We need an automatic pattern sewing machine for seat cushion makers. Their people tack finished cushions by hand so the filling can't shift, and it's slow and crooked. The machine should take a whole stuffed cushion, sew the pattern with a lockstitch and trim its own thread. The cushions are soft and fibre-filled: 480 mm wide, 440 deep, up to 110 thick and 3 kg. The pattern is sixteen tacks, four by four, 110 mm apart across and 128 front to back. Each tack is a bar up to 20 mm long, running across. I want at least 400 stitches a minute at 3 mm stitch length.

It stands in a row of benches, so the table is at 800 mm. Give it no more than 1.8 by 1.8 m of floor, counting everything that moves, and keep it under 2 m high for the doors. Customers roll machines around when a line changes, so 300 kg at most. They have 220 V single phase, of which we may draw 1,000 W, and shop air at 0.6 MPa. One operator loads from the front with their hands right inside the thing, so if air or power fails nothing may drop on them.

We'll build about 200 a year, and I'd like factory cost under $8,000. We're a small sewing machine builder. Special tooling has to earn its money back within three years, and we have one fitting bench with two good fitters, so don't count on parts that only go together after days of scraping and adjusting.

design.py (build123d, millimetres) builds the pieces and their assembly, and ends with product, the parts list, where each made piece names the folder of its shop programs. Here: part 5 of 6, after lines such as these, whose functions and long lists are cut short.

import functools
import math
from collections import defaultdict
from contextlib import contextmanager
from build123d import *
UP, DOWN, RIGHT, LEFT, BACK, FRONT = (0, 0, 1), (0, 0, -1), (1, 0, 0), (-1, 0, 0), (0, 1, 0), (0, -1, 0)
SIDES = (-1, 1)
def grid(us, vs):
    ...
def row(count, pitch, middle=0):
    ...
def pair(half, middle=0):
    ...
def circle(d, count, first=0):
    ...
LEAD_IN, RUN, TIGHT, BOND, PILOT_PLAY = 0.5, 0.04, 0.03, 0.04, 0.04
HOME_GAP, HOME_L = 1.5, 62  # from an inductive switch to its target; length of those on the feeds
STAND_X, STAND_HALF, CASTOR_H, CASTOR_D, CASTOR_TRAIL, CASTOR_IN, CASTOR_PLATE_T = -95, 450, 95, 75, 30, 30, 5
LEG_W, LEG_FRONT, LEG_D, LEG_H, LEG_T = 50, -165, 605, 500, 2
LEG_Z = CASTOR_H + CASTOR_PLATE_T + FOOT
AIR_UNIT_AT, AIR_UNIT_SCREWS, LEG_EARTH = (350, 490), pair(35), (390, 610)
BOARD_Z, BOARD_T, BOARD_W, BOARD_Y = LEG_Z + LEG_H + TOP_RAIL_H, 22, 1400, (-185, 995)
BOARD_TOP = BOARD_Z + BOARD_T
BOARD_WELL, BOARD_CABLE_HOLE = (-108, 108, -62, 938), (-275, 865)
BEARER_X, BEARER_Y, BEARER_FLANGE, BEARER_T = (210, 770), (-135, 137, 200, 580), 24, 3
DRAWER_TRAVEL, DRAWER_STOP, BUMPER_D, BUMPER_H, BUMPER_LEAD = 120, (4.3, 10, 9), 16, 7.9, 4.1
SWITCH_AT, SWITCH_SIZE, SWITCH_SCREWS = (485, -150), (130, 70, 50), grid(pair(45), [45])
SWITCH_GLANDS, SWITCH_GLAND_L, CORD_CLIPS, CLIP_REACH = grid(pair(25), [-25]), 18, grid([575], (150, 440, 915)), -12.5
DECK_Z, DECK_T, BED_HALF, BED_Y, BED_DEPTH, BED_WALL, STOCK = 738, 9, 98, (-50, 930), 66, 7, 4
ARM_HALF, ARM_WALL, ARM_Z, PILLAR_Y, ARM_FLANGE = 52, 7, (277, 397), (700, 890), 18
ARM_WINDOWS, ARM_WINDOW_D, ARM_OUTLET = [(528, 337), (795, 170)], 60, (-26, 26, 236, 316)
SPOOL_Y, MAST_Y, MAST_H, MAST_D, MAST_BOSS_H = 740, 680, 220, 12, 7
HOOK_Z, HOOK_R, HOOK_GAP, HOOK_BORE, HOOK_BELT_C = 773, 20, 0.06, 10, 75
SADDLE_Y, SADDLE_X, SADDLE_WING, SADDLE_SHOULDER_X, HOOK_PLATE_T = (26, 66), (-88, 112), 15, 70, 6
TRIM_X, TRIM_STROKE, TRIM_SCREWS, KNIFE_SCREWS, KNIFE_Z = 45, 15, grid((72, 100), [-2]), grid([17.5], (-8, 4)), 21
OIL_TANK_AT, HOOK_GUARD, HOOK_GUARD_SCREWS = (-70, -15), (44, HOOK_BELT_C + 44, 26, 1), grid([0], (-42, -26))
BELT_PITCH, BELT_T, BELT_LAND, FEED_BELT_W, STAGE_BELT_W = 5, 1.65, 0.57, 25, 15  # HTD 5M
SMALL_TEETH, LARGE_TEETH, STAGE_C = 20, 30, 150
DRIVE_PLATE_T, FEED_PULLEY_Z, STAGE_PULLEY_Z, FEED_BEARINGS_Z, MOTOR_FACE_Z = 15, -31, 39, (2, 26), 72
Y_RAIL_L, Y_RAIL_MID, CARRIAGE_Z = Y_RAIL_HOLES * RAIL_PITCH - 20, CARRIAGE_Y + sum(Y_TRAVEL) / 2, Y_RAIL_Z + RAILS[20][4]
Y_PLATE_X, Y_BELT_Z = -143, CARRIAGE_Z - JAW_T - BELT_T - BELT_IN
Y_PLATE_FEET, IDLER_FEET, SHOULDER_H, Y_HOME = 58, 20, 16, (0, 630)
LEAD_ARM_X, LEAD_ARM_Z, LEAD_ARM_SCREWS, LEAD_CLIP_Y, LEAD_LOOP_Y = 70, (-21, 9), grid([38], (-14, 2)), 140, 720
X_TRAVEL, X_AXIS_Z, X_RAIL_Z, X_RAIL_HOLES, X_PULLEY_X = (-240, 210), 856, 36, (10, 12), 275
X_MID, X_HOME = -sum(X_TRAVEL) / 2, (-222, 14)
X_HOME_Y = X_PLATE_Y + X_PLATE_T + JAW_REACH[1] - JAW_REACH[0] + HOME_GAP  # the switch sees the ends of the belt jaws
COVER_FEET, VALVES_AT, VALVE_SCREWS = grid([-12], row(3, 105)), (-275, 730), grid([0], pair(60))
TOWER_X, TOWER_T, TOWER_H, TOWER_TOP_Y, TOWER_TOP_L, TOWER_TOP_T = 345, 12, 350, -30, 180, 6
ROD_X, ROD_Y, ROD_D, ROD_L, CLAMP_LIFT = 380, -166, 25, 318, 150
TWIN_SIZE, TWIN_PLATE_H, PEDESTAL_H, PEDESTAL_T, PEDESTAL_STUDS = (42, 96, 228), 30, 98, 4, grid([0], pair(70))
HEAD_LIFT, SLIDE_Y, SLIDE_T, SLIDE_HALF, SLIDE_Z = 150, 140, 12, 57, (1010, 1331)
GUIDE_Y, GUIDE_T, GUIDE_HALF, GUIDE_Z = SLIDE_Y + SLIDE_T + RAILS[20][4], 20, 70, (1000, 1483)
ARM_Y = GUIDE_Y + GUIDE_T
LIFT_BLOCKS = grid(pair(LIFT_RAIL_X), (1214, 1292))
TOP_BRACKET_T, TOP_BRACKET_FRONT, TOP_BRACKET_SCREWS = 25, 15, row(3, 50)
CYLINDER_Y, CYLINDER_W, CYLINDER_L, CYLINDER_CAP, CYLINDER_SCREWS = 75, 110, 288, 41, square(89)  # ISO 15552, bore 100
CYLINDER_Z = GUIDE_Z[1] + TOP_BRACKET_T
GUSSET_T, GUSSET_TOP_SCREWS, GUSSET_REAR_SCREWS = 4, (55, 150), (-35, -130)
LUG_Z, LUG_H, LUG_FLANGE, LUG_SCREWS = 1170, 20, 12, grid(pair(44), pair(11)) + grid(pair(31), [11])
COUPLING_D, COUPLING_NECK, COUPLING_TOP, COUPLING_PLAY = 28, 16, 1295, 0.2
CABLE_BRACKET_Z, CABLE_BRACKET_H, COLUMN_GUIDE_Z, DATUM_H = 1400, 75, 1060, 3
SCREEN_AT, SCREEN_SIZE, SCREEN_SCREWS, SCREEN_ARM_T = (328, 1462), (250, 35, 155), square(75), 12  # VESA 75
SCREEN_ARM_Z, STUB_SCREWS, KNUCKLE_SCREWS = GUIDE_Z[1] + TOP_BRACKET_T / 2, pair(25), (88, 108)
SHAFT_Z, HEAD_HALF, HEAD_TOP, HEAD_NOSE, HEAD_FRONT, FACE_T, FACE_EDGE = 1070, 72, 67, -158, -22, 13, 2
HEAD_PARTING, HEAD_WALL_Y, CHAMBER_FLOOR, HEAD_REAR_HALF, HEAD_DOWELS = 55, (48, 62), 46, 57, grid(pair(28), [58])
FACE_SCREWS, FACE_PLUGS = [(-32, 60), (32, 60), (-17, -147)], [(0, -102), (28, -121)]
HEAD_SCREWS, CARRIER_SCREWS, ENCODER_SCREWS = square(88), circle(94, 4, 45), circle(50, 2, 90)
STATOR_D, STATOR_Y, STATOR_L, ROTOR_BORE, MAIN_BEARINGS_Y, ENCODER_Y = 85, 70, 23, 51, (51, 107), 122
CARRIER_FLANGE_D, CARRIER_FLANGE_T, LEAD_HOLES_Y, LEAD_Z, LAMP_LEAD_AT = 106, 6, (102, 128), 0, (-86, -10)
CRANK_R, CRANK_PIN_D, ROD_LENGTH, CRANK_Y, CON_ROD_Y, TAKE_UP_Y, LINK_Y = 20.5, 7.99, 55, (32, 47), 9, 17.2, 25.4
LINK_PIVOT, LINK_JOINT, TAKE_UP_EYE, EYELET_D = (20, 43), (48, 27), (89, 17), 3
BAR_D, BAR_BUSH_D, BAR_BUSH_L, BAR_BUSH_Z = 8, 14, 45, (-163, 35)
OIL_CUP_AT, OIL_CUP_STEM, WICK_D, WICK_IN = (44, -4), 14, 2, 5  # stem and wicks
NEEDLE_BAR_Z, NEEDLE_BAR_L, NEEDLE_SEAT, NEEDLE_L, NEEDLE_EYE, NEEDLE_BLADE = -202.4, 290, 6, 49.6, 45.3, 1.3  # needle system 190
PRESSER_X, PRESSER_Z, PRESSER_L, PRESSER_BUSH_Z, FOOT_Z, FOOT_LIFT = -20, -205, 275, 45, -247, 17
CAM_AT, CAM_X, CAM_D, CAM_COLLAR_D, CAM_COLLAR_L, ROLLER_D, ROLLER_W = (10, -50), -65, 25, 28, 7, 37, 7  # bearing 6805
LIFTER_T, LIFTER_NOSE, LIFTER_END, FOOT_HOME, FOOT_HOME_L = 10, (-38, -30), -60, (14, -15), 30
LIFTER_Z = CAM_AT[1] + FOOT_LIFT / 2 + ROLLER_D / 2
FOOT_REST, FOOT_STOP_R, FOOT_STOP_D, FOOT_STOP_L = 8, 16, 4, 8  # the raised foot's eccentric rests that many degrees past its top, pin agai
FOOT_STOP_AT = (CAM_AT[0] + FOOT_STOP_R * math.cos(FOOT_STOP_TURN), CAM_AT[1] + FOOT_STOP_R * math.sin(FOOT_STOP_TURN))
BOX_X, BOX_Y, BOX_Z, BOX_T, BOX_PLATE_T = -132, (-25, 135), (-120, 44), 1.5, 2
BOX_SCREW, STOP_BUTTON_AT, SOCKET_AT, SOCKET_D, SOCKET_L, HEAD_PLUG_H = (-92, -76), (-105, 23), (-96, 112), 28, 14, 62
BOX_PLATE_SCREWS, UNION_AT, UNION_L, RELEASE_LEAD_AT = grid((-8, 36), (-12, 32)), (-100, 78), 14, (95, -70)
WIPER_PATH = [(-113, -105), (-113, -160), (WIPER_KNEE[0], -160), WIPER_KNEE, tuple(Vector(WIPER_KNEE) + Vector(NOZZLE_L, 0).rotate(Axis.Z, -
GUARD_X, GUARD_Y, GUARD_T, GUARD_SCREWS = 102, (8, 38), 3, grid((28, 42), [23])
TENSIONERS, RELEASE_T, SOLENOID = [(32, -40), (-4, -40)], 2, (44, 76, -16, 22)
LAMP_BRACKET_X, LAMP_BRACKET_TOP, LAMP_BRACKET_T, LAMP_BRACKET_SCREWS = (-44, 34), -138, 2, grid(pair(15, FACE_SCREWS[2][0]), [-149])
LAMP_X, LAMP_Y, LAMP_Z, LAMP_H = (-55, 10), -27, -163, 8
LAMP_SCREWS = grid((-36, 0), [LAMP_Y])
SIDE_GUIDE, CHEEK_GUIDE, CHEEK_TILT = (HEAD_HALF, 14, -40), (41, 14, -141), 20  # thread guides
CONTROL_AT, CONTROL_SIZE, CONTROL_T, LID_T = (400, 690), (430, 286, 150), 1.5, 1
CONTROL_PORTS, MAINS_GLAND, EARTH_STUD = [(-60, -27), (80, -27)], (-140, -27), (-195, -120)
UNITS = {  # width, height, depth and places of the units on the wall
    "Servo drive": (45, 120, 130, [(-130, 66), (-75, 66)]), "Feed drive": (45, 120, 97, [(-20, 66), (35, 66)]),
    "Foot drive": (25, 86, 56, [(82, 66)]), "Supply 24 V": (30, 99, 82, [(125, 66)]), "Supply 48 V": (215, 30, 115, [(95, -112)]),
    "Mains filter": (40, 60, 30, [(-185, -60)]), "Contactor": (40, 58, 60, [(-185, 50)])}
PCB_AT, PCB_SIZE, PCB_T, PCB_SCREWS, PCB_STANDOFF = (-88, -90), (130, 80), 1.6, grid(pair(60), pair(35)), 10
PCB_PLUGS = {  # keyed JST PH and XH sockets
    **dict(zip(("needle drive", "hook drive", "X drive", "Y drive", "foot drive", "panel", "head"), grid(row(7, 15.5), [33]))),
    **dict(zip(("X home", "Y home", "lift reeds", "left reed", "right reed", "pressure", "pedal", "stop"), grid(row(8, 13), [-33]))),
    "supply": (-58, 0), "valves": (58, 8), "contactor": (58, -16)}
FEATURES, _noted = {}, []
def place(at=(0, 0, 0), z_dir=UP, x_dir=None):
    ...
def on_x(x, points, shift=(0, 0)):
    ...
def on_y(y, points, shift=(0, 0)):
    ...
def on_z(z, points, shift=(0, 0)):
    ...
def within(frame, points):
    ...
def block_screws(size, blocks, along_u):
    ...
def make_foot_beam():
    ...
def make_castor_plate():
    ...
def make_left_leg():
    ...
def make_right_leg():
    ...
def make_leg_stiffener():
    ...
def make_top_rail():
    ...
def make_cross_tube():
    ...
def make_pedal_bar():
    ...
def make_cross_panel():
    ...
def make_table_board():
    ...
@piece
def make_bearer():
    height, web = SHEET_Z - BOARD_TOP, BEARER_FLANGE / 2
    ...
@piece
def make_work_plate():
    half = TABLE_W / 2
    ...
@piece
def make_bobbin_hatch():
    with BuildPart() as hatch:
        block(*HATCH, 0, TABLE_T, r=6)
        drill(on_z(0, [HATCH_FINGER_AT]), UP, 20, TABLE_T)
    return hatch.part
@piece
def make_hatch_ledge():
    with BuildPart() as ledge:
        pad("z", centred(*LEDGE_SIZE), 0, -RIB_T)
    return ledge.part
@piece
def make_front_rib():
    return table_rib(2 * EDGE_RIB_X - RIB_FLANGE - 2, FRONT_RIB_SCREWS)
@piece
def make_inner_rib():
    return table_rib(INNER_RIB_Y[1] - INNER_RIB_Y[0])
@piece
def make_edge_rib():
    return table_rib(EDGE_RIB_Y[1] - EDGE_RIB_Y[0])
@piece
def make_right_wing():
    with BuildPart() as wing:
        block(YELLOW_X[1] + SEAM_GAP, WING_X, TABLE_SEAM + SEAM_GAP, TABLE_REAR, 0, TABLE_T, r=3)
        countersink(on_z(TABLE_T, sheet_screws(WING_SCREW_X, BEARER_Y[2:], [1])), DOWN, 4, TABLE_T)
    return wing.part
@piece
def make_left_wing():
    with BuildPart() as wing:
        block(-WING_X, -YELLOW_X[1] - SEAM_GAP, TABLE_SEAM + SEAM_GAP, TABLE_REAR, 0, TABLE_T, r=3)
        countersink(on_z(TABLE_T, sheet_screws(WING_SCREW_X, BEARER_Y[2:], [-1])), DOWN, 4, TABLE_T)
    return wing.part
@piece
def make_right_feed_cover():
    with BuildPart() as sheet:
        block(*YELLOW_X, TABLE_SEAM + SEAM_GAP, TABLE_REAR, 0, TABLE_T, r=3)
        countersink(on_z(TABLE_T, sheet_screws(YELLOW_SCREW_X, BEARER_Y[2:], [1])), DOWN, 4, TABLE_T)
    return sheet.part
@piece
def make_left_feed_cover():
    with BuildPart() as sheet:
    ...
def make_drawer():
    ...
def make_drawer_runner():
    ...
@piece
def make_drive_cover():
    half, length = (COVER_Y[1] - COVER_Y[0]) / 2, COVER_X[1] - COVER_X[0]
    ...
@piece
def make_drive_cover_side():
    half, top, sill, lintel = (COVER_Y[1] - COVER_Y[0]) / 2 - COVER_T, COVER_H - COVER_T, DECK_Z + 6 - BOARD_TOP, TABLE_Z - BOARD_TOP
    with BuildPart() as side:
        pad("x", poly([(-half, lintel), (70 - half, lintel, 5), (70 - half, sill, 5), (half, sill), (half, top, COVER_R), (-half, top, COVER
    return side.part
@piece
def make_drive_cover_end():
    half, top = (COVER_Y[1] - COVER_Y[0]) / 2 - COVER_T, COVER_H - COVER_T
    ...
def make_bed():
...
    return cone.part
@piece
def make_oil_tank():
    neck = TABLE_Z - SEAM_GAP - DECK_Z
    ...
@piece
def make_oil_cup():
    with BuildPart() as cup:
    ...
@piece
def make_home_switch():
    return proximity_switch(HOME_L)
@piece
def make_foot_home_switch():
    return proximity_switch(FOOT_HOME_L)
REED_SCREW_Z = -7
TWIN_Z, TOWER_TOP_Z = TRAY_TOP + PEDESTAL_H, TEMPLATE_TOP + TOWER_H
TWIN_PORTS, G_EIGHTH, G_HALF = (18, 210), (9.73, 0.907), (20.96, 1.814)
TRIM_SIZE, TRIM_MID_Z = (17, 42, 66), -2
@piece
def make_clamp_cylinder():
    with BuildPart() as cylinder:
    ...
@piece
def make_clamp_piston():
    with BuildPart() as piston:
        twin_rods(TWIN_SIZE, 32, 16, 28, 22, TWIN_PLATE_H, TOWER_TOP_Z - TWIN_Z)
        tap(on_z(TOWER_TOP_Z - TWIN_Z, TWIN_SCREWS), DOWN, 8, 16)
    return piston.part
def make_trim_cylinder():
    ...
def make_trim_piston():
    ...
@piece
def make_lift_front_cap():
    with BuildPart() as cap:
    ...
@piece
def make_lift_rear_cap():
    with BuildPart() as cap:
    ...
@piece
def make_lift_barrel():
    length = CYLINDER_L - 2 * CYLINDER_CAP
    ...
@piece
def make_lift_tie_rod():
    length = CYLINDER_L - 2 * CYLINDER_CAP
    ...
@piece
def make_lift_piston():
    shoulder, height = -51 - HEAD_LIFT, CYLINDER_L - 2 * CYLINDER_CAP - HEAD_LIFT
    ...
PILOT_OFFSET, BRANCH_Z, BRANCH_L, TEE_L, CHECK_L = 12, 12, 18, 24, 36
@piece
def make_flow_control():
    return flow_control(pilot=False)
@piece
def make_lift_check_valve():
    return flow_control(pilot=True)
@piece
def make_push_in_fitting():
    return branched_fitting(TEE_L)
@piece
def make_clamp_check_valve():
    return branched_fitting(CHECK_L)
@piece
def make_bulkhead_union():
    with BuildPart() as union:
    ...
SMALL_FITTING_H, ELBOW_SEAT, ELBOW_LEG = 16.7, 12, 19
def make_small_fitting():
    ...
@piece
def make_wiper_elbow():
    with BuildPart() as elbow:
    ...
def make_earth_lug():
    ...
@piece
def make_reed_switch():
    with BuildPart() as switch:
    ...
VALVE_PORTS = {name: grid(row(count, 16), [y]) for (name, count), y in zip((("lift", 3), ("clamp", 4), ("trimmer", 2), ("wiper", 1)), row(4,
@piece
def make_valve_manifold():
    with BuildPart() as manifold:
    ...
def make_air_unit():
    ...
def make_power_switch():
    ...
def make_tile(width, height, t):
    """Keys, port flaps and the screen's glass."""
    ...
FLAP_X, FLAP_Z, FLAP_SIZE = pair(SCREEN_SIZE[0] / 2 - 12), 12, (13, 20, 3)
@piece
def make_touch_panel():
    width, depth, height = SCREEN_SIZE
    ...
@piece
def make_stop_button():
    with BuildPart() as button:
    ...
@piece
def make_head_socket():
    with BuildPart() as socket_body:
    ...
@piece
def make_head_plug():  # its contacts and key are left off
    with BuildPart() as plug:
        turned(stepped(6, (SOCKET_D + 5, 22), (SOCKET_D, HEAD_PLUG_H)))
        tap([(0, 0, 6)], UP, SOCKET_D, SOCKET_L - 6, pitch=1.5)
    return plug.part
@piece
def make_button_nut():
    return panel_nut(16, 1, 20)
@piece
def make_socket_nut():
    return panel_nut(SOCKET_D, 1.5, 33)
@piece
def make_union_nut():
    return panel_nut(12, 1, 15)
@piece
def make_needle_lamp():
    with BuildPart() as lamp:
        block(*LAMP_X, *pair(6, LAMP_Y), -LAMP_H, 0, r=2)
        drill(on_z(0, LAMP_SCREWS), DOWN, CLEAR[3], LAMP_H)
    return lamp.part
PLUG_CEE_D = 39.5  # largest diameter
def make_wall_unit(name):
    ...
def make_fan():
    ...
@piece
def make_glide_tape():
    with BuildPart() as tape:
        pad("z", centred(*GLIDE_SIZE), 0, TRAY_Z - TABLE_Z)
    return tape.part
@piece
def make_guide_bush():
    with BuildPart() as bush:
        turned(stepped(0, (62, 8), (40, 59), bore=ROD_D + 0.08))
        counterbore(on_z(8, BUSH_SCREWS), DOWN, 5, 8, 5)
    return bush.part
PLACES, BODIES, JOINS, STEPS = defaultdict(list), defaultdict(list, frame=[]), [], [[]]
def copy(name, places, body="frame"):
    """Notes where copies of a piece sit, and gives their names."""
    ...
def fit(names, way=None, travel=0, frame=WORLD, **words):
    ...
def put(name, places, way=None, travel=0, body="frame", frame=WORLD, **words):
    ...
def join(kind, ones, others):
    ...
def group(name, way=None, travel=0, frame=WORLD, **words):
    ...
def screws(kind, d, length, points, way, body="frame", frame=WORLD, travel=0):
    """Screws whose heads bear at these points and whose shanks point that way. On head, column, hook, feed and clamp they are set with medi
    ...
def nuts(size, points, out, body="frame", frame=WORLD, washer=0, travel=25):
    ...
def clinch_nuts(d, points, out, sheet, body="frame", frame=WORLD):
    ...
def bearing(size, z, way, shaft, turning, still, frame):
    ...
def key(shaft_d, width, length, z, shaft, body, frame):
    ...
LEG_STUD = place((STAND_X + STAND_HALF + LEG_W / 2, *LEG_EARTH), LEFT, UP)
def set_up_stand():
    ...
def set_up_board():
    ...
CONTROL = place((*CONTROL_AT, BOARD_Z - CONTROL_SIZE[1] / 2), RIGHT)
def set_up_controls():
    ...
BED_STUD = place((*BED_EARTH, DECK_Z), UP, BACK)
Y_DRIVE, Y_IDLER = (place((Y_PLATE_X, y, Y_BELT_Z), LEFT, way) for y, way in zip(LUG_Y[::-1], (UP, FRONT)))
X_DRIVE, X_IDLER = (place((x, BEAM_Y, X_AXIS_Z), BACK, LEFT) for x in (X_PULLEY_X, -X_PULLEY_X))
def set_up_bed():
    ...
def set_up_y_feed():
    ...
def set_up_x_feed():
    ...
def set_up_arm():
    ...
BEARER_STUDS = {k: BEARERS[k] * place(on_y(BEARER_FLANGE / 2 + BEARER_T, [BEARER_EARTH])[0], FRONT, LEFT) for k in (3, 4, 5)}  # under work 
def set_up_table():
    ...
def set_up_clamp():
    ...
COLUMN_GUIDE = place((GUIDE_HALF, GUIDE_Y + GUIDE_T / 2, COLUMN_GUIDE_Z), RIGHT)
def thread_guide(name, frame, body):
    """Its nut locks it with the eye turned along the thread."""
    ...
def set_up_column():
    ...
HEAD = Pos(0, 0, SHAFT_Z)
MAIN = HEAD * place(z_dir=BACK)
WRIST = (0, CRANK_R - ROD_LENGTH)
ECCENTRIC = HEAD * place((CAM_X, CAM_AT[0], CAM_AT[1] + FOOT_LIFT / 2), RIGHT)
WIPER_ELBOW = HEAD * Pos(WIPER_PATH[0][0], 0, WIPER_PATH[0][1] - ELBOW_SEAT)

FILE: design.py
HEAD_GUIDES = [HEAD * place(SIDE_GUIDE, RIGHT, UP) * Pos(0, 0, RELEASE_T), HEAD * place(CHEEK_GUIDE, CHEEK_OUT, CHEEK_OUT.cross(Vector(BACK)))]


def along_y(y, at):
    return HEAD * place((at[0], y, at[1]), BACK)


def set_up_needle_motor(housing):
    join("glue", put("Needle stator", Pos(0, 0, STATOR_Y), UP, 90, "head", MAIN), housing)
    with group("main shaft", BACK, 120):
        shaft = put("Main shaft", MAIN * Rot(0, 0, -90), body="main shaft")
        join("glue", put("Needle rotor", Pos(0, 0, STATOR_Y), UP, 80, "main shaft", MAIN), shaft)
        located, _ = (bearing(6202, y, way, shaft, "main shaft", "head", MAIN) for y, way in zip(MAIN_BEARINGS_Y, (DOWN, UP)))
        key(12, 4, 10, sum(CRANK_Y) / 2, shaft, "main shaft", MAIN * Rot(0, 0, -90))
    join("glue", located, housing)  # retaining compound; the rear bearing floats in the carrier
    put("Wave washer", Pos(0, 0, MAIN_BEARINGS_Y[1] + 11), UP, 40, "head", MAIN)
    put("Bearing carrier", MAIN, BACK, 50, "head")
    screws("Countersunk", 4, 12, on_z(SLIDE_Y - 0.5, CARRIER_SCREWS), DOWN, "head", MAIN)
    wheel = copy("Encoder disc", MAIN * Pos(0, 0, LEAD_HOLES_Y[1]), "main shaft")
    fit(copy("Encoder case", MAIN * Pos(0, 0, ENCODER_Y), "head") + wheel, BACK, 30)
    screws("Set", 3, 6, [(-10, 0, LEAD_HOLES_Y[1])], RIGHT, "main shaft", MAIN, travel=60)
    screws("Button", 3, 12, on_z(ENCODER_Y + 3, ENCODER_SCREWS), DOWN, "head", MAIN)


def needle_bearing(at, body):
    cup = copy("Needle cup", at, body)
    fit(cup + copy("Needle cage", at, body), FRONT, 20)
    return cup


def set_up_needle_drive(housing):
    pin = (0, CRANK_R)
    join("glue", put("Link post", along_y(0, LINK_PIVOT), FRONT, 90, "head"), housing)  # retaining compound
    put("Crank", HEAD, FRONT, 80, "main shaft")
    put("Crank washer", MAIN * Pos(0, 0, CRANK_Y[0] - 1.5), FRONT, 60, "main shaft")
    screws("Cap", 4, 12, [(0, CRANK_Y[0] - 1.5, 0)], BACK, "main shaft", HEAD)
    with group("take-up", path=[[-31, 0, 0], [0, -70, 0]]):
        lever = put("Take-up lever", HEAD * Pos(0, TAKE_UP_Y, 0), body="take-up")
        join("press", needle_bearing(along_y(TAKE_UP_Y, pin), "take-up"), lever)
        join("press", put("Dowel 6x10", along_y(TAKE_UP_Y + 4, LINK_JOINT), BACK, 20, "take-up"), lever)
        join("glue", put("Thread eyelet", along_y(TAKE_UP_Y + 4, TAKE_UP_EYE), BACK, 10, "take-up"), lever)
        with group("guide link", BACK, 20):
            link = put("Guide link", HEAD * Pos(0, LINK_Y, 0), body="guide link")
            join("press", put("Pin bush", [along_y(LINK_Y, at) for at in (LINK_PIVOT, LINK_JOINT)], FRONT, 20, "guide link"), link)
    put("Shoulder screw", place(on_y(LINK_Y - 0.1, [LINK_PIVOT])[0], FRONT), FRONT, 70, "head", HEAD)
    with group("connecting rod", FRONT, 50):
        rod = put("Connecting rod", HEAD * Pos(0, CON_ROD_Y, CRANK_R), body="rod")
        join("press", needle_bearing(along_y(CON_ROD_Y, pin), "rod") + put("Pin bush", along_y(CON_ROD_Y + 1, WRIST), FRONT, 20, "rod"), rod)
    put("Crank pin", along_y(0, pin), FRONT, 80, "main shaft")
    screws("Set", 5, 6, [(0, sum(CRANK_Y) / 2, CRANK_R + 10)], DOWN, "main shaft", HEAD)
    join("press", put("Hole plug", Pos(0, sum(CRANK_Y) / 2, HEAD_TOP), UP, 20, "head", HEAD), housing)
    put("Bar clamp", along_y(0, WRIST), FRONT, 50, "needle bar")
    upper = put("Bar bush", place((0, 0, BAR_BUSH_Z[1] + BAR_BUSH_L), DOWN, LEFT), UP, 50, "head", HEAD)
    join("press", upper + put("Bar bush", [Pos(x, 0, BAR_BUSH_Z[0]) for x in (0, PRESSER_X)], DOWN, 50, "head", HEAD), housing)
    put("Needle bar", Pos(0, 0, NEEDLE_BAR_Z), UP, NEEDLE_BAR_L + 10, "needle bar", HEAD)
    screws("Set", 5, 6, on_y(RUN / 2 - BAR_D / 2 - 6, [WRIST]), BACK, "needle bar", HEAD)
    join("press", put("Bar cap", Pos(0, 0, HEAD_TOP), UP, 40, "head", HEAD), upper)


def set_up_presser(housing):
    join("press", put("Presser bush", Pos(PRESSER_X, 0, PRESSER_BUSH_Z), UP, 40, "head", HEAD), housing)
    with group("foot drive", LEFT, 40):
        motor = HEAD * place((-HEAD_HALF - BOX_PLATE_T, *CAM_AT), RIGHT, FRONT)
        plate = put("Foot motor plate", HEAD * Pos(-HEAD_HALF, 0, 0), body="head")
        join("press", put("Foot stop", place((-HEAD_HALF - BOX_PLATE_T, *FOOT_STOP_AT), RIGHT), LEFT, 20, "head", HEAD), plate)  # its flush head is left off
        join("snap", put("Lead grommet", place((-HEAD_HALF, *RELEASE_LEAD_AT), LEFT), RIGHT, 20, "head", HEAD), plate)
        for y, side in zip(BOX_Y, SIDES):
            clinch_nuts(4, on_y(y - side * (BOX_T + BOX_PLATE_T), [BOX_SCREW]), (0, -side, 0), plate, "head", HEAD)
        fit([copy(name, motor, "head")[0] for name in ("Foot motor", "Foot stator", "Foot motor leads")] + copy("Foot rotor", motor, "foot cam"), LEFT, 40)
        screws("Button", 3, 6, on_z(BOX_PLATE_T, FOOT_MOTOR_SCREWS), DOWN, "head", motor)
        with group("eccentric", RIGHT, 25):
            cam = put("Foot cam", ECCENTRIC, body="foot cam")
            join("press", put("Dowel 4x10", Pos(0, FOOT_STOP_R - FOOT_LIFT / 2, -4), DOWN, 20, "foot cam", ECCENTRIC), cam)
            bearing(6805, CAM_COLLAR_L, UP, cam, "foot cam", "cam roller", ECCENTRIC)
        screws("Set", 3, 3, [(CAM_X + CAM_COLLAR_L / 2, CAM_AT[0], CAM_AT[1] - 5)], UP, "foot cam", HEAD)
    screws("Button", 4, 8, on_x(-HEAD_HALF - BOX_PLATE_T, BOX_PLATE_SCREWS), RIGHT, "head", HEAD)
    put("Foot home switch", place((LIFTER_END - HOME_GAP, *FOOT_HOME), RIGHT), LEFT, 20, "head", HEAD)  # sees the end of the raised lifter
    nuts("M8x1", on_x(-HEAD_HALF - BOX_PLATE_T, [FOOT_HOME]), LEFT, "head", HEAD)
    put("Foot lifter", Pos(0, 0, LIFTER_Z), FRONT, 50, "foot", HEAD)
    put("Presser spring", Pos(PRESSER_X, 0, LIFTER_Z + LIFTER_T), FRONT, 40, "head", HEAD)
    put("Presser bar", Pos(PRESSER_X, 0, PRESSER_Z), UP, PRESSER_L + 10, "foot", HEAD)
    screws("Set", 5, 6, [(PRESSER_X, RUN / 2 - BAR_D / 2 - 6, LIFTER_Z + LIFTER_T / 2)], BACK, "foot", HEAD)
    with group("cup foot", DOWN, 30):
        sole = HEAD * Pos(0, 0, FOOT_Z)
        join("weld", put("Foot cup", sole, body="foot"), put("Foot stem", sole * place((PRESSER_X, 0, 0), UP, tuple(STEM_WAY)), UP, 10, "foot"))  # TIG, polished
        put("Nut M5", place((PRESSER_X, 0, PRESSER_Z), DOWN), UP, 20, "foot", HEAD)  # locks the stem with its cup round the needle
    put("Needle", Pos(0, 0, NEEDLE_BAR_Z + NEEDLE_SEAT), DOWN, NEEDLE_L + 5, "needle bar", HEAD)
    screws("Set", 3, 3, [(0, -4, NEEDLE_BAR_Z + NEEDLE_SEAT / 2)], BACK, "needle bar", HEAD)


def set_up_head():
    housing = put("Head housing", HEAD, body="head")
    set_up_needle_motor(housing)
    set_up_needle_drive(housing)
    set_up_presser(housing)
    cover = put("Face cover", Pos(0, HEAD_FRONT, 0), FRONT, 30, "head", HEAD)
    screws("Cap", 4, 16, on_y(HEAD_FRONT - FACE_T + 4, FACE_SCREWS), BACK, "head", HEAD)
    join("press", put("Hole plug", [place(p, FRONT) for p in on_y(HEAD_FRONT - FACE_T, FACE_PLUGS)], FRONT, 20, "head", HEAD), cover)
    with group("stop box", LEFT, 80):
        box = put("Stop box", HEAD, body="head")
        tube = put("Wiper tube", HEAD, DOWN, 30, "head")
        join("weld", tube, box)  # TIG with 309L, stainless to mild steel
        join("press", put("Wiper elbow", WIPER_ELBOW, UP, 20, "head"), tube)  # its collet grips the tube
        for name, nut, at in (("Head socket", "Socket nut", SOCKET_AT), ("Bulkhead union", "Union nut", UNION_AT)):
            put(name, Pos(*at, BOX_Z[1]), UP, 20, "head", HEAD)
            put(nut, place((*at, BOX_Z[1] - BOX_T), DOWN), DOWN, 20, "head", HEAD)
        put("Stop button", place(on_y(BOX_Y[0], [STOP_BUTTON_AT])[0], FRONT), FRONT, 40, "head", HEAD)
        put("Button nut", along_y(BOX_Y[0] + BOX_T, STOP_BUTTON_AT), BACK, 30, "head")
    for y, way in zip(BOX_Y, (BACK, FRONT)):
        screws("Button", 4, 6, on_y(y, [BOX_SCREW]), way, "head", HEAD)
    put("Take-up guard", Pos(0, 0, HEAD_TOP), FRONT, 80, "head", HEAD)
    screws("Button", 4, 10, on_z(HEAD_TOP + GUARD_T, GUARD_SCREWS), DOWN, "head", HEAD)
    put("Oil cup", Pos(*OIL_CUP_AT, HEAD_TOP), UP, 30, "head", HEAD)
    put("Tension release", Pos(HEAD_HALF, 0, 0), RIGHT, 40, "head", HEAD)
    for name, guide in zip(("side", "cheek"), HEAD_GUIDES):
        thread_guide(name, guide, "head")
    put("Tensioner", [place(p, RIGHT) for p in on_x(HEAD_HALF + RELEASE_T, TENSIONERS)], RIGHT, 40, "head", HEAD)
    put("Lamp bracket", HEAD, FRONT, 30, "head")
    screws("Button", 3, 6, on_y(HEAD_FRONT - FACE_T - LAMP_BRACKET_T, LAMP_BRACKET_SCREWS), BACK, "head", HEAD)
    put("Needle lamp", Pos(0, 0, LAMP_Z), DOWN, 20, "head", HEAD)
    screws("Button", 3, 12, on_z(LAMP_Z - LAMP_H, LAMP_SCREWS), UP, "head", HEAD)
    join("press", put("Dowel 6x16", [along_y(SLIDE_Y - 9, at) for at in HEAD_DOWELS], BACK, 20, "head"), housing)
    put("Head slide", Pos(0, SLIDE_Y, 0), BACK, 20, "head", HEAD)
    screws("Cap", 8, 25, on_y(SLIDE_Y + SLIDE_T, HEAD_SCREWS), FRONT, "head", HEAD)


CYLINDER = Pos(0, CYLINDER_Y, CYLINDER_Z)
LIFT_PORTS_Z, LIFT_REEDS_Z = (CYLINDER_CAP / 2, CYLINDER_L - CYLINDER_CAP / 2), (70, 220)


def set_up_lift():
    screws("Cap", 5, 12, on_y(SLIDE_Y + 5.5, block_screws(20, LIFT_BLOCKS, False)), BACK, "head")
    put("Cylinder bracket", Pos(0, 0, GUIDE_Z[1]), UP, 30)
    screws("Cap", 8, 30, on_z(CYLINDER_Z - 9, grid(TOP_BRACKET_SCREWS, [GUIDE_Y + GUIDE_T / 2])), DOWN)
    for side in SIDES:
        put("Gusset", Pos(side * (GUIDE_HALF + GUSSET_T / 2), 0, GUIDE_Z[1]), (side, 0, 0), 20)
        screws("Button", 6, 16, on_x(side * (GUIDE_HALF + GUSSET_T), GUSSET_SCREWS, (0, GUIDE_Z[1])), (-side, 0, 0))
    with group("lift cylinder", UP, 380):
        barrel = CYLINDER * Pos(0, 0, CYLINDER_CAP)
        fit(copy("Lift front cap", CYLINDER) + copy("Lift barrel", barrel) + copy("Lift tie rod", [barrel * Pos(*at) for at in CYLINDER_SCREWS])
            + copy("Lift rear cap", CYLINDER * Pos(0, 0, CYLINDER_L - CYLINDER_CAP)) + copy("Lift piston", CYLINDER, "head"))
        for z in LIFT_REEDS_Z:
            reed = CYLINDER * Rot(0, 0, 90) * Pos(52.5, 0, z)
            put("Reed switch", reed, path=[[0, 0, CYLINDER_L / 2 - z], [0, 20, 0]])
            screws("Set", 3, 6, [(6, 0, REED_SCREW_Z)], LEFT, frame=reed)
        for name, z, way in zip(("Lift check valve", "Flow control"), LIFT_PORTS_Z, (BACK, DOWN)):
            put(name, place((-CYLINDER_W / 2, 0, z), LEFT, way), LEFT, 20, frame=CYLINDER)
        put("Nut M20x1.5", Pos(0, CYLINDER_Y, COUPLING_TOP), DOWN, 50, "head")
        put("Rod coupling", Pos(0, CYLINDER_Y, LUG_Z), DOWN, 40, "head")
    screws("Cap", 10, 40, on_z(-TOP_BRACKET_T, CYLINDER_SCREWS), UP, frame=CYLINDER)
    put("Lift lug", Pos(0, SLIDE_Y, LUG_Z), LEFT, 130, "head")
    screws("Cap", 6, 20, on_y(SLIDE_Y - LUG_FLANGE, LUG_SCREWS, (0, LUG_Z)), BACK, "head")


def set_up_screen():
    back, depth = ARM_Y - SCREEN_ARM_T, SCREEN_SIZE[1]
    put("Screen stub", Pos(0, ARM_Y, SCREEN_ARM_Z), BACK, 20)
    screws("Cap", 6, 25, on_y(ARM_Y + SCREEN_ARM_T, grid(STUB_SCREWS, [SCREEN_ARM_Z])), FRONT)
    put("Screen arm", Pos(0, back, SCREEN_ARM_Z), FRONT, 20)
    screws("Cap", 6, 20, on_y(back, grid(KNUCKLE_SCREWS, [SCREEN_ARM_Z])), BACK)
    panel = Pos(SCREEN_AT[0], back, SCREEN_AT[1])
    case, glass = copy("Touch panel", panel), copy("Panel glass", panel * Pos(0, 2 - depth, 0))
    flaps = [copy(name, panel * Pos(x, 1.5 - depth, FLAP_Z))[0] for name, x in zip(("USB flap", "Card flap"), FLAP_X)]
    fit(case + glass + flaps, FRONT, 30)
    join("glue", glass, case)
    join("press", flaps, case)
    screws("Cap", 4, 20, on_y(ARM_Y, SCREEN_SCREWS, SCREEN_AT), FRONT)


PEDAL, PLUG = Pos(100, 230), place((0, 970, PLUG_CEE_D / 2), RIGHT)


def set_up():
    for stage in (set_up_stand, set_up_board, set_up_controls, set_up_bed, set_up_y_feed, set_up_x_feed, set_up_arm, set_up_table, set_up_clamp, set_up_column):
        stage()
    with group("head", path=[[0, 0, 40], [0, -420, 0]]):
        set_up_head()
    set_up_lift()
    set_up_screen()
    put("Head plug", Pos(*SOCKET_AT, BOX_Z[1]), UP, 30, "head", HEAD)
    tie_cables()
    fit(copy("Pedal base", PEDAL) + copy("Left pedal", PEDAL, "left pedal") + copy("Right pedal", PEDAL, "right pedal"), FRONT, 700)
    fit(copy("Mains plug", PLUG) + copy("Plug contacts", PLUG), BACK, 100)


def copies(name, shape):
    return [at * shape for at in PLACES[name]]

def threads(function):
    listed = [{"male": f["kind"] == "male", "d": f["d"], "pitch": f["pitch"], "from": f["at"], "to": tuple(Vector(f["at"]) + Vector(f["way"]) * f["depth"])}
              for f in FEATURES[function] if f["kind"] in ("tap", "male")]
    return {"threads": listed} if listed else {}


def made(name, material, finish):
    folder = name.lower().replace(" ", "_").replace("-", "_")
    return {"folder": folder, "material": material, "finish": finish, **threads("make_" + folder)}


def bought(name, material, finish, grams, make=None, **words):
    return {"bought": name, "material": material, "finish": finish, "grams": grams, **(threads(make.__name__) if make else {}), **words}


# ---------------------------------------------------------------- cables and hoses
CABLES = []
PORT_LANES, EARTH_LUG = [(0, 0), *circle(19.6, 9)], (EARTH_STUD[0] + 14, EARTH_STUD[1], CONTROL_T + 10)
ARM_MID_Z, WIRE_DUCT_Y, AIR_DUCT_Y, WIRE_OUTLET_Y, AIR_OUTLET_Y = DECK_Z + sum(ARM_Z) / 2, 770, 812, 254, 286
BUNDLE_X, BUNDLE_Y, BUNDLE_Z, BUNDLE_FREE_Z = -88, 140, 1570, (1270, 1467)
LIFT_HOSE, TIE_IN = [(-63, 135, 1570), (-59, 107, 1634), (-58, 100, 1650)], 15
LEAD_X = LEAD_ARM_X + P_CLIP_D / 2 + P_CLIP_LINER + P_CLIP_T
ARCHES = {  # the hoses to each tower: corners at the column, and corners at the tower
    -1: ([(-29, 154, 1588), (-100, 146, 1582), (-148, 140, 1570)], [(-420, 90, 1293), (-427, 88, 1230), (-411, 85, 1146)]),
    1: ([(19, 153, 1578), (150, 134, 1523), (232, 120, 1483)], [(425, 90, 1276), (428, 88, 1215), (392, 85, 1138)])}


def laid(d, corners, body="frame"):
    """Points and directions along corners, each rounded as far as its legs allow, to eight diameters at most."""
    points = [Vector(*c) for c in corners]
    legs = [b - a for a, b in zip(points, points[1:])]
    ways = [leg.normalized() for leg in legs]
    halves = [0, *(math.tan(math.radians(a.get_angle(b)) / 2) for a, b in zip(ways, ways[1:])), 0]
    room = [(leg.length - 0.5) / max(a + b, 0.001) for leg, a, b in zip(legs, halves, halves[1:])]
    run = [(points[0], ways[0])]
    for k in range(1, len(points) - 1):
        reach = halves[k] * min(room[k - 1], room[k], 8 * d)
        run += [(points[k] - ways[k - 1] * reach, ways[k - 1]), (points[k] + ways[k] * reach, ways[k])] if reach > 0.5 else [(points[k], ways[k])]
    return [[body, [round(v, 2) for v in at], [round(v, 4) for v in way]] for at, way in run + [(points[-1], ways[-1])]]


def cable(d, corners, moving=None, beyond=(), finish="black rubber"):
    """A cable on the frame; where it goes on to a moving body, it hangs free between the two runs."""
    CABLES.append({"d": d, "finish": finish, "through": (laid(d, corners) if corners else []) + (laid(d, beyond, moving) if moving else [])})


def terminal(name, k=0, shift=(0, 0)):
    u, v = UNITS[name][3][k]
    return u + shift[0], v + shift[1], CONTROL_T + UNITS[name][2]


def socket(name):
    if name == "earth":
        return EARTH_LUG
    return PCB_AT[0] + PCB_PLUGS[name][0], PCB_AT[1] + PCB_PLUGS[name][1], PCB_STANDOFF + PCB_T


def from_box(port, lane, level, end, reach):
    """From a socket on the board, or from the plug under a drive, out through a port of the control box."""
    u, v = (a + b for a, b in zip(CONTROL_PORTS[port], PORT_LANES[lane]))
    if isinstance(end, str):
        start = [socket(end), (*socket(end)[:2], level)]
    else:
        plug_u, plug_v, _ = terminal(*end)
        start = [(plug_u, plug_v - UNITS[end[0]][1] / 2, level)] + [(plug_u, v, level)] * (abs(plug_u - u) > 40)
    return within(CONTROL, [*start, (u, v, level), (u, v, -reach)])


def wire_control_box():
    def link(d, one, other, level, finish):
        cable(d, within(CONTROL, [one, (*one[:2], level), (*other[:2], level), other]), finish=finish)

    link(4, terminal("Mains filter", 0, (-6, 16)), terminal("Contactor", 0, (-6, -15)), 80, "brown plastic")
    link(4, terminal("Mains filter", 0, (6, 16)), terminal("Supply 24 V", 0, (0, -36)), 140, "brown plastic")
    for k, end in enumerate((terminal("Servo drive", 0, (8, 45)), terminal("Servo drive", 1, (8, 30)), terminal("Supply 48 V", 0, (-90, 0)))):
        link(4, terminal("Contactor", 0, (8 * k - 8, 15)), end, 146, "brown plastic")
    for k, (servo, feed) in enumerate((("needle drive", "X drive"), ("hook drive", "Y drive"))):
        link(4, terminal("Supply 48 V", 0, (20 * k - 60, 0)), terminal("Feed drive", k, (8, -45)), 134, "red plastic")
        link(3, socket(servo), terminal("Servo drive", k, (-8, -45)), 143, "grey plastic")
        link(3, socket(feed), terminal("Feed drive", k, (-8, -48)), 140, "grey plastic")
    link(3, socket("foot drive"), terminal("Foot drive", 0, (0, -30)), 112, "grey plastic")
    link(3, socket("contactor"), terminal("Contactor", 0, (6, -18)), 138, "red plastic")
    link(3, terminal("Supply 24 V", 0, (0, -20)), socket("supply"), 124, "red plastic")
    link(3, terminal("Supply 24 V", 0, (0, 10)), terminal("Contactor", 0, (-6, 5)), 137, "red plastic")
    link(3, terminal("Contactor", 0, (6, -2)), terminal("Foot drive", 0, (0, 0)), 137, "red plastic")
    for shift, finish in ((-4, "red plastic"), (-8, "black plastic")):  # the fan
        u, v, w = terminal("Supply 24 V", 0, (0, shift))
        cable(2, within(CONTROL, [(u, v, w), (u, v, w + 25), (CONTROL_SIZE[0] / 2 - CONTROL_T - 25, v, w + 25)]), finish=finish)
    link(3, terminal("Mains filter", 0, (-8, -16)), EARTH_LUG, 50, "green plastic")


def wire_earth():
    """From the stud in the control box to its lid, with a loop to lay that aside, to the stand and to the bed; from the bed to three bearers."""
    def bond(*corners):
        cable(3, corners, finish="green plastic")

    def lug(frame, t, reach):
        return within(frame, [(14, 0, t + 10 + reach), (14, 0, t + 10)])

    (u, v, _), loop = EARTH_LUG, (EARTH_STUD[0] - 12, 100)
    bond(*within(CONTROL, [EARTH_LUG, (u, v, 92), (*loop, 92), (*loop, 120), (u, v, 120), (u, v, CONTROL_SIZE[2] + LID_T - 10)]))
    bond(*from_box(0, 0, 88, "earth", 110), *lug(LEG_STUD, LEG_T, 78))
    bed, beside, under = lug(BED_STUD, 0, 18), BED_HALF + 5, DECK_Z - BED_DEPTH - 17
    way, over = from_box(0, 6, 62, "earth", 180), bed[0][2]
    bond(*way, (beside, 78, way[-1][2]), (beside, 78, over), *bed)
    across = [(beside, 85, over), (beside, 85, under), (-beside, 235, under), (-beside, 235, BOARD_TOP + 16), (Y_PLATE_X - 22, 235, BOARD_TOP + 16)]
    for stud in BEARER_STUDS.values():
        bond(*bed[::-1], *across * (stud.position.X < 0), *lug(stud, BEARER_T, 27))


def wire_stand():
    x, y, z = SWITCH_AT[0], SWITCH_AT[1] + SWITCH_SIZE[1] / 2 + SWITCH_GLAND_L, BOARD_Z + SWITCH_GLANDS[0][1]
    cord, clips = (PLUG * Pos(0, 0, 122)).position, on_z(BOARD_Z - P_CLIP_D / 2 - P_CLIP_LINER - P_CLIP_T, CORD_CLIPS, (0, P_CLIP_WIDE / 2))
    edge, _, under = clips[0]
    cable(8, [(x + 25, y, z), (x + 25, -50, z), (edge, 60, under), *clips, (edge, cord.Y, under), (400, cord.Y, 620), (220, cord.Y, 560), (220, cord.Y, cord.Z), tuple(cord)])
    filter_in, (u, v) = terminal("Mains filter", 0, (4, -14)), MAINS_GLAND
    inside = within(CONTROL, [filter_in, (*filter_in[:2], 105), (u, v, 105), (u, v, -25), (u, v, -85)])
    cable(8, [*inside, (390, 470, 640), (390, 60, 650), (x - 25, -50, z), (x - 25, y, z)])
    way = from_box(0, 4, 80, ("Servo drive", 1), 200)
    cable(7, [*way, (60, 560, 640), (0, 400, 640), (0, -52, 630), (0, -43, HOOK_Z - HOOK_BELT_C - 7)])
    way, motor = from_box(0, 9, 70, ("Feed drive", 1), 100), within(Y_DRIVE, [(STAGE_C, 0, MOTOR_FACE_Z + 102)])[0]
    cable(7, [*way, (motor[0] + 5, BOARD_CABLE_HOLE[1], way[-1][2]), (motor[0], BOARD_CABLE_HOLE[1], motor[2]), (motor[0], motor[1] + 7, motor[2])])
    way = from_box(0, 1, 30, "Y home", 300)
    cable(3, [*way, (*Y_HOME, way[-1][2]), (*Y_HOME, CARRIAGE_Z - HOME_GAP - HOME_L)])
    way, coil = from_box(0, 8, 45, "valves", 140), (VALVES_AT[0] - 45, VALVES_AT[1] + 46, BOARD_TOP + 50)
    cable(5, [*way, (-302, 850, way[-1][2]), (-302, 850, coil[2]), (coil[0], coil[1] + 25, coil[2]), coil])
    way, (x, y, z) = from_box(0, 7, 70, "pedal", 82), (PEDAL * Pos(0, 93, 10)).position
    (beside, _, high), leg = way[-1], STAND_X + STAND_HALF + 12
    cable(7, [*way, (beside, 400, high), (leg, 300, high), (leg, 300, LEG_Z + 60), (beside - 8, 300, LEG_Z), (beside - 8, 385, z), (x, 385, z), (x, y, z)])
    way = from_box(0, 5, 52, "pressure", 160)
    x, y, z = STAND_X - STAND_HALF, AIR_UNIT_AT[0] - 46, AIR_UNIT_AT[1] - 41
    cable(3, [*way, (x + 14, y - 20, 600), (x + 14, y - 20, z), (x + 14, y, z)])
    for k, dx in enumerate(pair(22)):  # one regulator feeds the clamp valve, the other the rest
        inlet, hole_y = (VALVES_AT[0] + dx, VALVES_AT[1] + 50, BOARD_TOP + 18), BOARD_CABLE_HOLE[1] - 22
        cable(8, [(x - 12 * k, y, z), (x - 12 * k, y - 40, z), (x - 12 * k, y - 40, 590 + 12 * k), (VALVES_AT[0] + dx / 2, hole_y, 590 + 12 * k),
                  (VALVES_AT[0] + dx / 2, hole_y, inlet[2]), (inlet[0], inlet[1] + 18, inlet[2]), inlet])


def wire_carriage():
    """Motor and home switch of the X feed hang in a rolling loop from the arm's side to the clip on the lead arm."""
    window_y, motor = ARM_WINDOWS[0][0], within(X_DRIVE, [(STAGE_C + 13, 0, MOTOR_FACE_Z + 102)])[0]
    switch, over, tied = (X_HOME[0], X_HOME_Y + HOME_L, X_AXIS_Z + X_HOME[1]), X_AXIS_Z + 58, X_AXIS_Z + 5
    for d, lane, end, shift, beyond in (
            (7, 2, ("Feed drive", 0, (14, 0)), -3, [*on_x(LEAD_X, grid((LEAD_LOOP_Y, motor[1]), [X_AXIS_Z])), motor]),
            (3, 3, "X home", 5, [*on_x(LEAD_X, [(LEAD_LOOP_Y, tied), (LEAD_LOOP_Y - 48, tied), (LEAD_LOOP_Y - 90, over), (switch[1] + 14, over)]),
                                 (switch[0], switch[1] + 14, over), (switch[0], switch[1] + 14, switch[2]), switch])):
        way, z = from_box(0, lane, 55 + shift, end, 250), ARM_MID_Z + shift
        y = WIRE_DUCT_Y + 22 + shift
        cable(d, [*way, (20, y, way[-1][2]), (20, y, z), (20, window_y, z), (LEAD_X, window_y, z), (LEAD_X, LEAD_LOOP_Y, z)], "carriage", beyond)


def through_arm(x, duct_y, height, outlet_y, low):
    return [(x, duct_y, low), (x, duct_y, height), (x, outlet_y, height), (x, outlet_y, CABLE_BRACKET_Z + 45)]


def wire_to_column(lane, level, end):
    across, up = PORT_LANES[lane]
    way = from_box(1, lane, level, end, 100)
    return way[:-1] + through_arm(up - 4, WIRE_DUCT_Y + across, ARM_MID_Z - 18 + across, WIRE_OUTLET_Y + across, way[-1][2])


def from_valve(name, k):
    """Up from a valve's port, over, and down through the table board."""
    u, v = VALVE_PORTS[name][k]
    x, y, hole_y, top = VALVES_AT[0] + u, VALVES_AT[1] + v, BOARD_CABLE_HOLE[1] + 4 - v * 0.4, BOARD_TOP + 110 - v / 2
    return [(x, y, BOARD_TOP + 70), (x, y, top), (x, hole_y, top), (x, hole_y, 630 + u / 2)]


def hose_to_column(name, k, lane):
    way, (x, across) = from_valve(name, k), grid(row(4, 9), pair(4.5))[lane]
    return way + through_arm(x, AIR_DUCT_Y + across, ARM_MID_Z + 22 + across, AIR_OUTLET_Y + across, way[-1][2])

def wire_head():
    """The bundle ends in the head's plug and the wiper's union; from these, short leads run on inside the stop box."""
    def bundled(d, way, shift, tail, finish="black rubber"):
        x, y, top = BUNDLE_X + shift[0], BUNDLE_Y + shift[1], BUNDLE_Z - shift[1]
        cable(d, [*way, (x + 50, 245 - shift[1], top), (x, y, top), (x, y, BUNDLE_FREE_Z[1])], "head", on_z(BUNDLE_FREE_Z[0], [SOCKET_AT], shift) + within(HEAD, tail), finish)

    def inside(d, shift, corners, finish="black rubber"):
        cable(d, [], "head", within(HEAD, on_z(roof - SOCKET_L, [SOCKET_AT], shift) + corners), finish)

    (floor, roof), (sx, sy), (button_x, button_z) = BOX_Z, SOCKET_AT, STOP_BUTTON_AT
    for d, lane, level, end, shift in ((6, 5, 92, ("Servo drive", 0, (8, 0)), (0, -10)), (5, 4, 118, ("Servo drive", 0, (-8, 0)), (0, 9)), (5, 3, 35, ("Foot drive", 0), (-8, 2)),
                                       (4, 7, 126, "stop", (0, 0)), (4, 6, 28, "head", (7, 2)), (3, 2, 72, "earth", (7, -4))):
        bundled(d, wire_to_column(lane, level, end), shift, on_z(roof + HEAD_PLUG_H, [SOCKET_AT], shift), "green plastic" if end == "earth" else "black rubber")
    bundled(4, hose_to_column("wiper", 0, 0), (-7, -6), [(sx - 7, sy - 6, roof + 110), *on_z(roof + 50, [UNION_AT]), (*UNION_AT, roof + UNION_L)])
    leads, lamp_z, elbow_z = (-116.6, CAM_AT[0]), LAMP_Z - LAMP_H / 2, WIPER_PATH[0][1] - ELBOW_SEAT + ELBOW_LEG
    earth, switch = on_x(-HEAD_HALF - BOX_PLATE_T - 2, BOX_PLATE_SCREWS)[2], (LIFTER_END - HOME_GAP - FOOT_HOME_L, *FOOT_HOME)
    (under_y, under_z), coil = RELEASE_LEAD_AT, (HEAD_HALF + 8, SOLENOID[1], 10)
    inside(6, (0, -10), [(sx, LEAD_HOLES_Y[0], 0), (-36, LEAD_HOLES_Y[0] - 0.5, 0)])
    inside(5, (0, 9), [(sx, LEAD_HOLES_Y[1], 0), (-20, LEAD_HOLES_Y[1], 0)])
    inside(5, (-8, 2), [(leads[0], sy, 5), (*leads, 5), (*leads, -17)])
    inside(4, (-7, -6), [(button_x, sy - 6, 12), (button_x - 8, 78, 12), (button_x, 30, button_z), (button_x, BOX_Y[0] + 24, button_z)])
    inside(3, (7, 2), [(LAMP_LEAD_AT[0], sy, floor + 20), (*LAMP_LEAD_AT, floor + 20), (*LAMP_LEAD_AT, lamp_z), (LAMP_X[0], LAMP_Y, lamp_z)])
    inside(3, (0, -2), [(switch[0] - 14, sy - 2, switch[2]), (switch[0] - 14, *FOOT_HOME), switch])
    inside(3, (1, 3), [(sx, under_y, under_z), (HEAD_REAR_HALF + 7, under_y, under_z), (HEAD_REAR_HALF + 7, under_y, -12), (coil[0], under_y, coil[2]), coil])
    inside(3, (7, -4), [(-86, sy - 4, earth[2]), (-86, *earth[1:]), earth], "green plastic")
    cable(4, [], "head", within(HEAD, [(*UNION_AT, roof - UNION_L), (WIPER_PATH[0][0], UNION_AT[1], elbow_z), (WIPER_PATH[0][0], ELBOW_LEG, elbow_z)]))


def wire_column():
    x, z = SCREEN_AT
    cable(5, [*wire_to_column(0, 44, "panel"), (20, 230, SCREEN_ARM_Z), (x - 80, 230, SCREEN_ARM_Z), (x, 230, z), (x, ARM_Y - SCREEN_ARM_T, z)])
    low, high = (CYLINDER_Z + height for height in LIFT_REEDS_Z)
    cable(3, [*wire_to_column(8, 78, "lift reeds"), (0, 240, low), (0, CYLINDER_Y + 59.5, low)])
    cable(3, [(0, CYLINDER_Y + 57, low + 14), (0, CYLINDER_Y + 57, high - 14)])
    x, (low, high) = -CYLINDER_W / 2 - 15, (CYLINDER_Z + height for height in LIFT_PORTS_Z)
    cable(8, [*hose_to_column("lift", 0, 1), (-30, 275, low), (x, CYLINDER_Y + 70, low), (x, CYLINDER_Y + 36, low)])
    cable(4, [*hose_to_column("lift", 2, 2), *on_z(low + PILOT_OFFSET, [(-34, 270), (x, CYLINDER_Y + 70), (x, CYLINDER_Y + 36)])])
    cable(8, [*hose_to_column("lift", 1, 3), (-20, 275, 1545), *LIFT_HOSE, (x, CYLINDER_Y, high - 56), (x, CYLINDER_Y, high - 36)])
    for k, (side, arch) in enumerate(ARCHES.items()):
        x, back, (low, high) = side * ROD_X, TOWER_TOP_Y + TWIN_SIZE[1] / 2, (TWIN_Z + height for height in TWIN_PORTS)
        reed = (side * (ROD_X + TWIN_SIZE[0] / 2 + 2), TOWER_TOP_Y, TWIN_Z + 54)
        for d, way, shift, tail in (
                (6, hose_to_column("clamp", 2 * k, 4 + 2 * k), (0, 4, 3), on_x(x, [(89, 1090), (89, low), (back + CHECK_L, low)])),
                (6, hose_to_column("clamp", 2 * k + 1, 5 + 2 * k), (0, -2, -2), on_x(x, [(83, high), (back + TEE_L, high)])),
                (3, wire_to_column(9 - 8 * k, 84 + 6 * k, ("left reed", "right reed")[k]), (0, 8, -2), [(reed[0] + side * 3, 93, 1000), (*reed[:2], 990), reed])):
            upper, lower = ([tuple(Vector(corner) + shift) for corner in corners] for corners in arch)
            cable(d, [*way, (upper[0][0], 270, upper[0][2]), *upper], "tray", lower + tail)
        cable(4, [], "tray", on_x(x, grid([back + BRANCH_Z], (high - BRANCH_L, low + BRANCH_L))))  # the closing air opens the check valve
    for k, x in enumerate((TRIM_X + 13, TRIM_X + TRIM_SIZE[2] - 8)):
        way, y, z = from_valve("trimmer", k), 10 * k - 40, HOOK_Z - 13
        cable(4, [*way, (BED_HALF + 5, y, way[-1][2]), (BED_HALF + 5, y, z), *[(x, y, z)] * (k == 0), (x, SADDLE_Y[0] - TRIM_SIZE[0] - SMALL_FITTING_H, z)])


def lay_wicks():
    """From the oil cup to both bushes of the needle bar and the lower one of the presser bar, and from the oiler to the hook."""
    cup, front, lower = (*OIL_CUP_AT, HEAD_TOP - OIL_CUP_STEM), HEAD_FRONT + 5, BAR_BUSH_Z[0] + BAR_BUSH_L - WICK_IN
    for x, z, beside in ((0, BAR_BUSH_Z[1] + WICK_IN, cup[0]), (0, lower, 20), (PRESSER_X, lower, 24)):
        cable(WICK_D, [], "head", within(HEAD, [cup, (beside, front, z), (x, front, z), (x, -BAR_D / 2, z)]), "white")
    x, y = OIL_TANK_AT
    cable(3, [(x + 15, y, HOOK_Z - 13), (x + 28, y, HOOK_Z - 13), (-28, -3, HOOK_Z), (-17, -3, HOOK_Z)], finish="copper")  # the oiler's wick tube ends at the hook's race


def lead_thread():
    """From the cone over mast, column guide, both tensioners, take-up, two head guides and the bar's tip to the needle's eye."""
    top, x, (eye_x, eye_z) = DECK_Z + BOSS_TOP, HEAD_HALF + 6, TAKE_UP_EYE
    column, side, cheek = (within(guide, [(-4, 0, GUIDE_EYE), (4, 0, GUIDE_EYE)])[::-1] for guide in (COLUMN_GUIDE, *HEAD_GUIDES))
    (rear, z), (front, _) = ((y, SHAFT_Z + z) for y, z in TENSIONERS)
    tip, eye = SHAFT_Z + NEEDLE_BAR_Z, SHAFT_Z + NEEDLE_BAR_Z + NEEDLE_SEAT - NEEDLE_EYE
    runs = (("frame", [(11, SPOOL_Y, top + 130), (0, SPOOL_Y, top + MAST_H - 8), (0, SPOOL_Y, top + MAST_H + 8), (10, SPOOL_Y - 2, top + MAST_H + 4), *column]),
            ("head", on_x(x, [(front + 10, z + 10), (front - 10, z + 10), (front - 10, z - 10), (rear + 10, z - 10), (rear + 10, z + 10)])),
            ("take-up", [(eye_x, TAKE_UP_Y + y, SHAFT_Z + eye_z) for y in (9, 3)]),
            ("head", side + cheek),
            ("needle bar", [(5, 0, tip + 4.5), (2.1, 0, tip - 0.5), (0, -2, eye + 4), (0, -2, eye), (0, 2, eye), (0, 3, eye + 15)]))
    CABLES.append({"d": 0.3, "finish": "white", "through": [point for body, corners in runs for point in laid(0.3, corners, body)]})


def tie_cables():
    def tie(name, at, onward, body, shift):
        way = Vector(onward) - at
        put(name, Location(Plane(origin=Vector(at) + shift, x_dir=way.cross(Vector(RIGHT)), z_dir=way)), body=body, in_place="tied")

    for upper, lower in ARCHES.values():
        tie("Hose tie", upper[-1], upper[-2], "frame", (0, 2.25, -1))
        tie("Hose tie", lower[0], lower[1], "tray", (0, 2.25, -1))
    for at, z, body in (((BUNDLE_X, BUNDLE_Y), BUNDLE_FREE_Z[1], "frame"), (SOCKET_AT, BUNDLE_FREE_Z[0] - TIE_IN, "head")):
        tie("Bundle tie", (*at, z), (*at, BUNDLE_Z), body, (0, -0.5, 0))
    tie("Lead tie", LIFT_HOSE[1], LIFT_HOSE[0], "frame", (1, 0, 0))
    tie("Lead tie", (LEAD_X, LEAD_LOOP_Y - TIE_IN, X_AXIS_Z), (LEAD_X, RISER_Y, X_AXIS_Z), "carriage", (0, 0, 1.5))


def cables():
    for stage in (wire_control_box, wire_earth, wire_stand, wire_carriage, wire_head, wire_column, lay_wicks, lead_thread):
        stage()
    return CABLES


if __name__ == "__main__":
    set_up()
    assembly = Compound(children=[
        *copies("Pedal bar", make_pedal_bar()),  # Pedal bar
        *copies("Foot beam", make_foot_beam()),  # Foot beam
        *copies("Left leg", make_left_leg()),  # Left leg
        *copies("Right leg", make_right_leg()),  # Right leg
        *copies("Leg stiffener", make_leg_stiffener()),  # Leg stiffener
        *copies("Top rail", make_top_rail()),  # Top rail
        *copies("Cross tube", make_cross_tube()),  # Cross tube
        *copies("Castor plate", make_castor_plate()),  # Castor plate
        *copies("Cross panel", make_cross_panel()),  # Cross panel
        *copies("Castor fork", make_castor_fork()),  # Castor fork
        *copies("Castor wheel", make_castor_wheel()),  # Castor wheel
        *copies("Tube plug", make_tube_plug()),  # Tube plug
        *copies("Air unit", make_air_unit()),  # Air unit
        *copies("Table board", make_table_board()),  # Table board
        *copies("Drawer runner", make_drawer_runner()),  # Drawer runner
        *copies("Drawer stop", make_sleeve(*DRAWER_STOP)),  # Drawer stop
        *copies("Drawer bumper", make_drawer_bumper()),  # Drawer bumper
        *copies("Drawer", make_drawer()),  # Drawer
        *copies("Off key", make_tile(22, 22, 5)),  # Off key
        *copies("On key", make_tile(22, 22, 5)),  # On key
        *copies("Power switch", make_power_switch()),  # Power switch
        *copies("Cord clip", make_p_clip_band()),  # Cord clip
        *copies("Cord clip liner", make_p_clip_liner()),  # Cord clip liner
        *copies("Control box", make_control_box()),  # Control box
        *copies("Standoff", make_sleeve(3, 4.2, PCB_STANDOFF)),  # Standoff
        *copies("Clinch nut M4", make_clinch_nut(4)),  # Clinch nut M4
        *copies("Clinch stud", make_pin(5, 12)),  # Clinch stud
        *copies("Earth lock washer", make_sleeve(5.3, 10, 1)),  # Earth lock washer
        *copies("Earth lug", make_earth_lug()),  # Earth lug
        *copies("Box grommet", make_grommet(28, CONTROL_T, 3)),  # Box grommet
        *copies("Cable gland", make_cable_gland_body()),  # Cable gland
        *copies("Gland seal", make_cable_gland_seal()),  # Gland seal
        *copies("Gland dome nut", make_cable_gland_dome_nut()),  # Gland dome nut
        *copies("Gland nut", make_cable_gland_locknut()),  # Gland nut
        *copies("Fan", make_fan()),  # Fan
        *copies("Servo drive", make_wall_unit("Servo drive")),  # Servo drive
        *copies("Feed drive", make_wall_unit("Feed drive")),  # Feed drive
        *copies("Foot drive", make_wall_unit("Foot drive")),  # Foot drive
        *copies("Supply 24 V", make_wall_unit("Supply 24 V")),  # Supply 24 V
        *copies("Supply 48 V", make_wall_unit("Supply 48 V")),  # Supply 48 V
        *copies("Mains filter", make_wall_unit("Mains filter")),  # Mains filter
        *copies("Contactor", make_wall_unit("Contactor")),  # Contactor
        *copies("Main board", make_main_board()),  # Main board
        *copies("Control lid", make_control_lid()),  # Control lid
        *copies("Bed pad", make_bed_pad()),  # Bed pad
        *copies("Shim pack", make_shim_pack()),  # Shim pack
        *copies("Large washer", make_sleeve(*LARGE_WASHER)),  # Large washer
        *copies("Bed", make_bed()),  # Bed
        *copies("Hook saddle", make_hook_saddle()),  # Hook saddle
        *copies("Dowel 6x16", make_pin(6, 16)),  # Dowel 6x16
        *copies("Hook shaft", make_hook_shaft()),  # Hook shaft
        *copies("Bearing 6202 inner", make_sleeve(*BEARING_RINGS[6202][0])),  # Bearing 6202 inner
        *copies("Bearing 6202 outer", make_sleeve(*BEARING_RINGS[6202][1])),  # Bearing 6202 outer
        *copies("Key 5x16", make_key(5, 16)),  # Key 5x16
        *copies("Wave washer", make_wave_washer()),  # Wave washer
        *copies("Shaft seal", make_shaft_seal()),  # Shaft seal
        *copies("Hook motor plate", make_hook_motor_plate()),  # Hook motor plate
        *copies("Hook motor", make_hook_motor()),  # Hook motor
        *copies("Hook rotor", make_hook_rotor()),  # Hook rotor
        *copies("Motor pulley", make_motor_pulley()),  # Motor pulley
        *copies("Hook belt", make_belt(SMALL_TEETH, SMALL_TEETH, HOOK_BELT_C, STAGE_BELT_W)),  # Hook belt
        *copies("Hook guard spacer", make_sleeve(4.3, 8, HOOK_GUARD[2] - HOOK_GUARD[3])),  # Hook guard spacer
        *copies("Hook guard", make_hook_guard()),  # Hook guard
        *copies("Hook", make_hook()),  # Hook
        *copies("Hook basket", make_hook_basket()),  # Hook basket
        *copies("Bobbin case", make_bobbin_case()),  # Bobbin case
        *copies("Bobbin", make_bobbin()),  # Bobbin
        *copies("Basket finger", make_basket_finger()),  # Basket finger
        *copies("Trim cylinder", make_trim_cylinder()),  # Trim cylinder
        *copies("Trim piston", make_trim_piston()),  # Trim piston
        *copies("Small fitting", make_small_fitting()),  # Small fitting
        *copies("Moving knife", make_moving_knife()),  # Moving knife
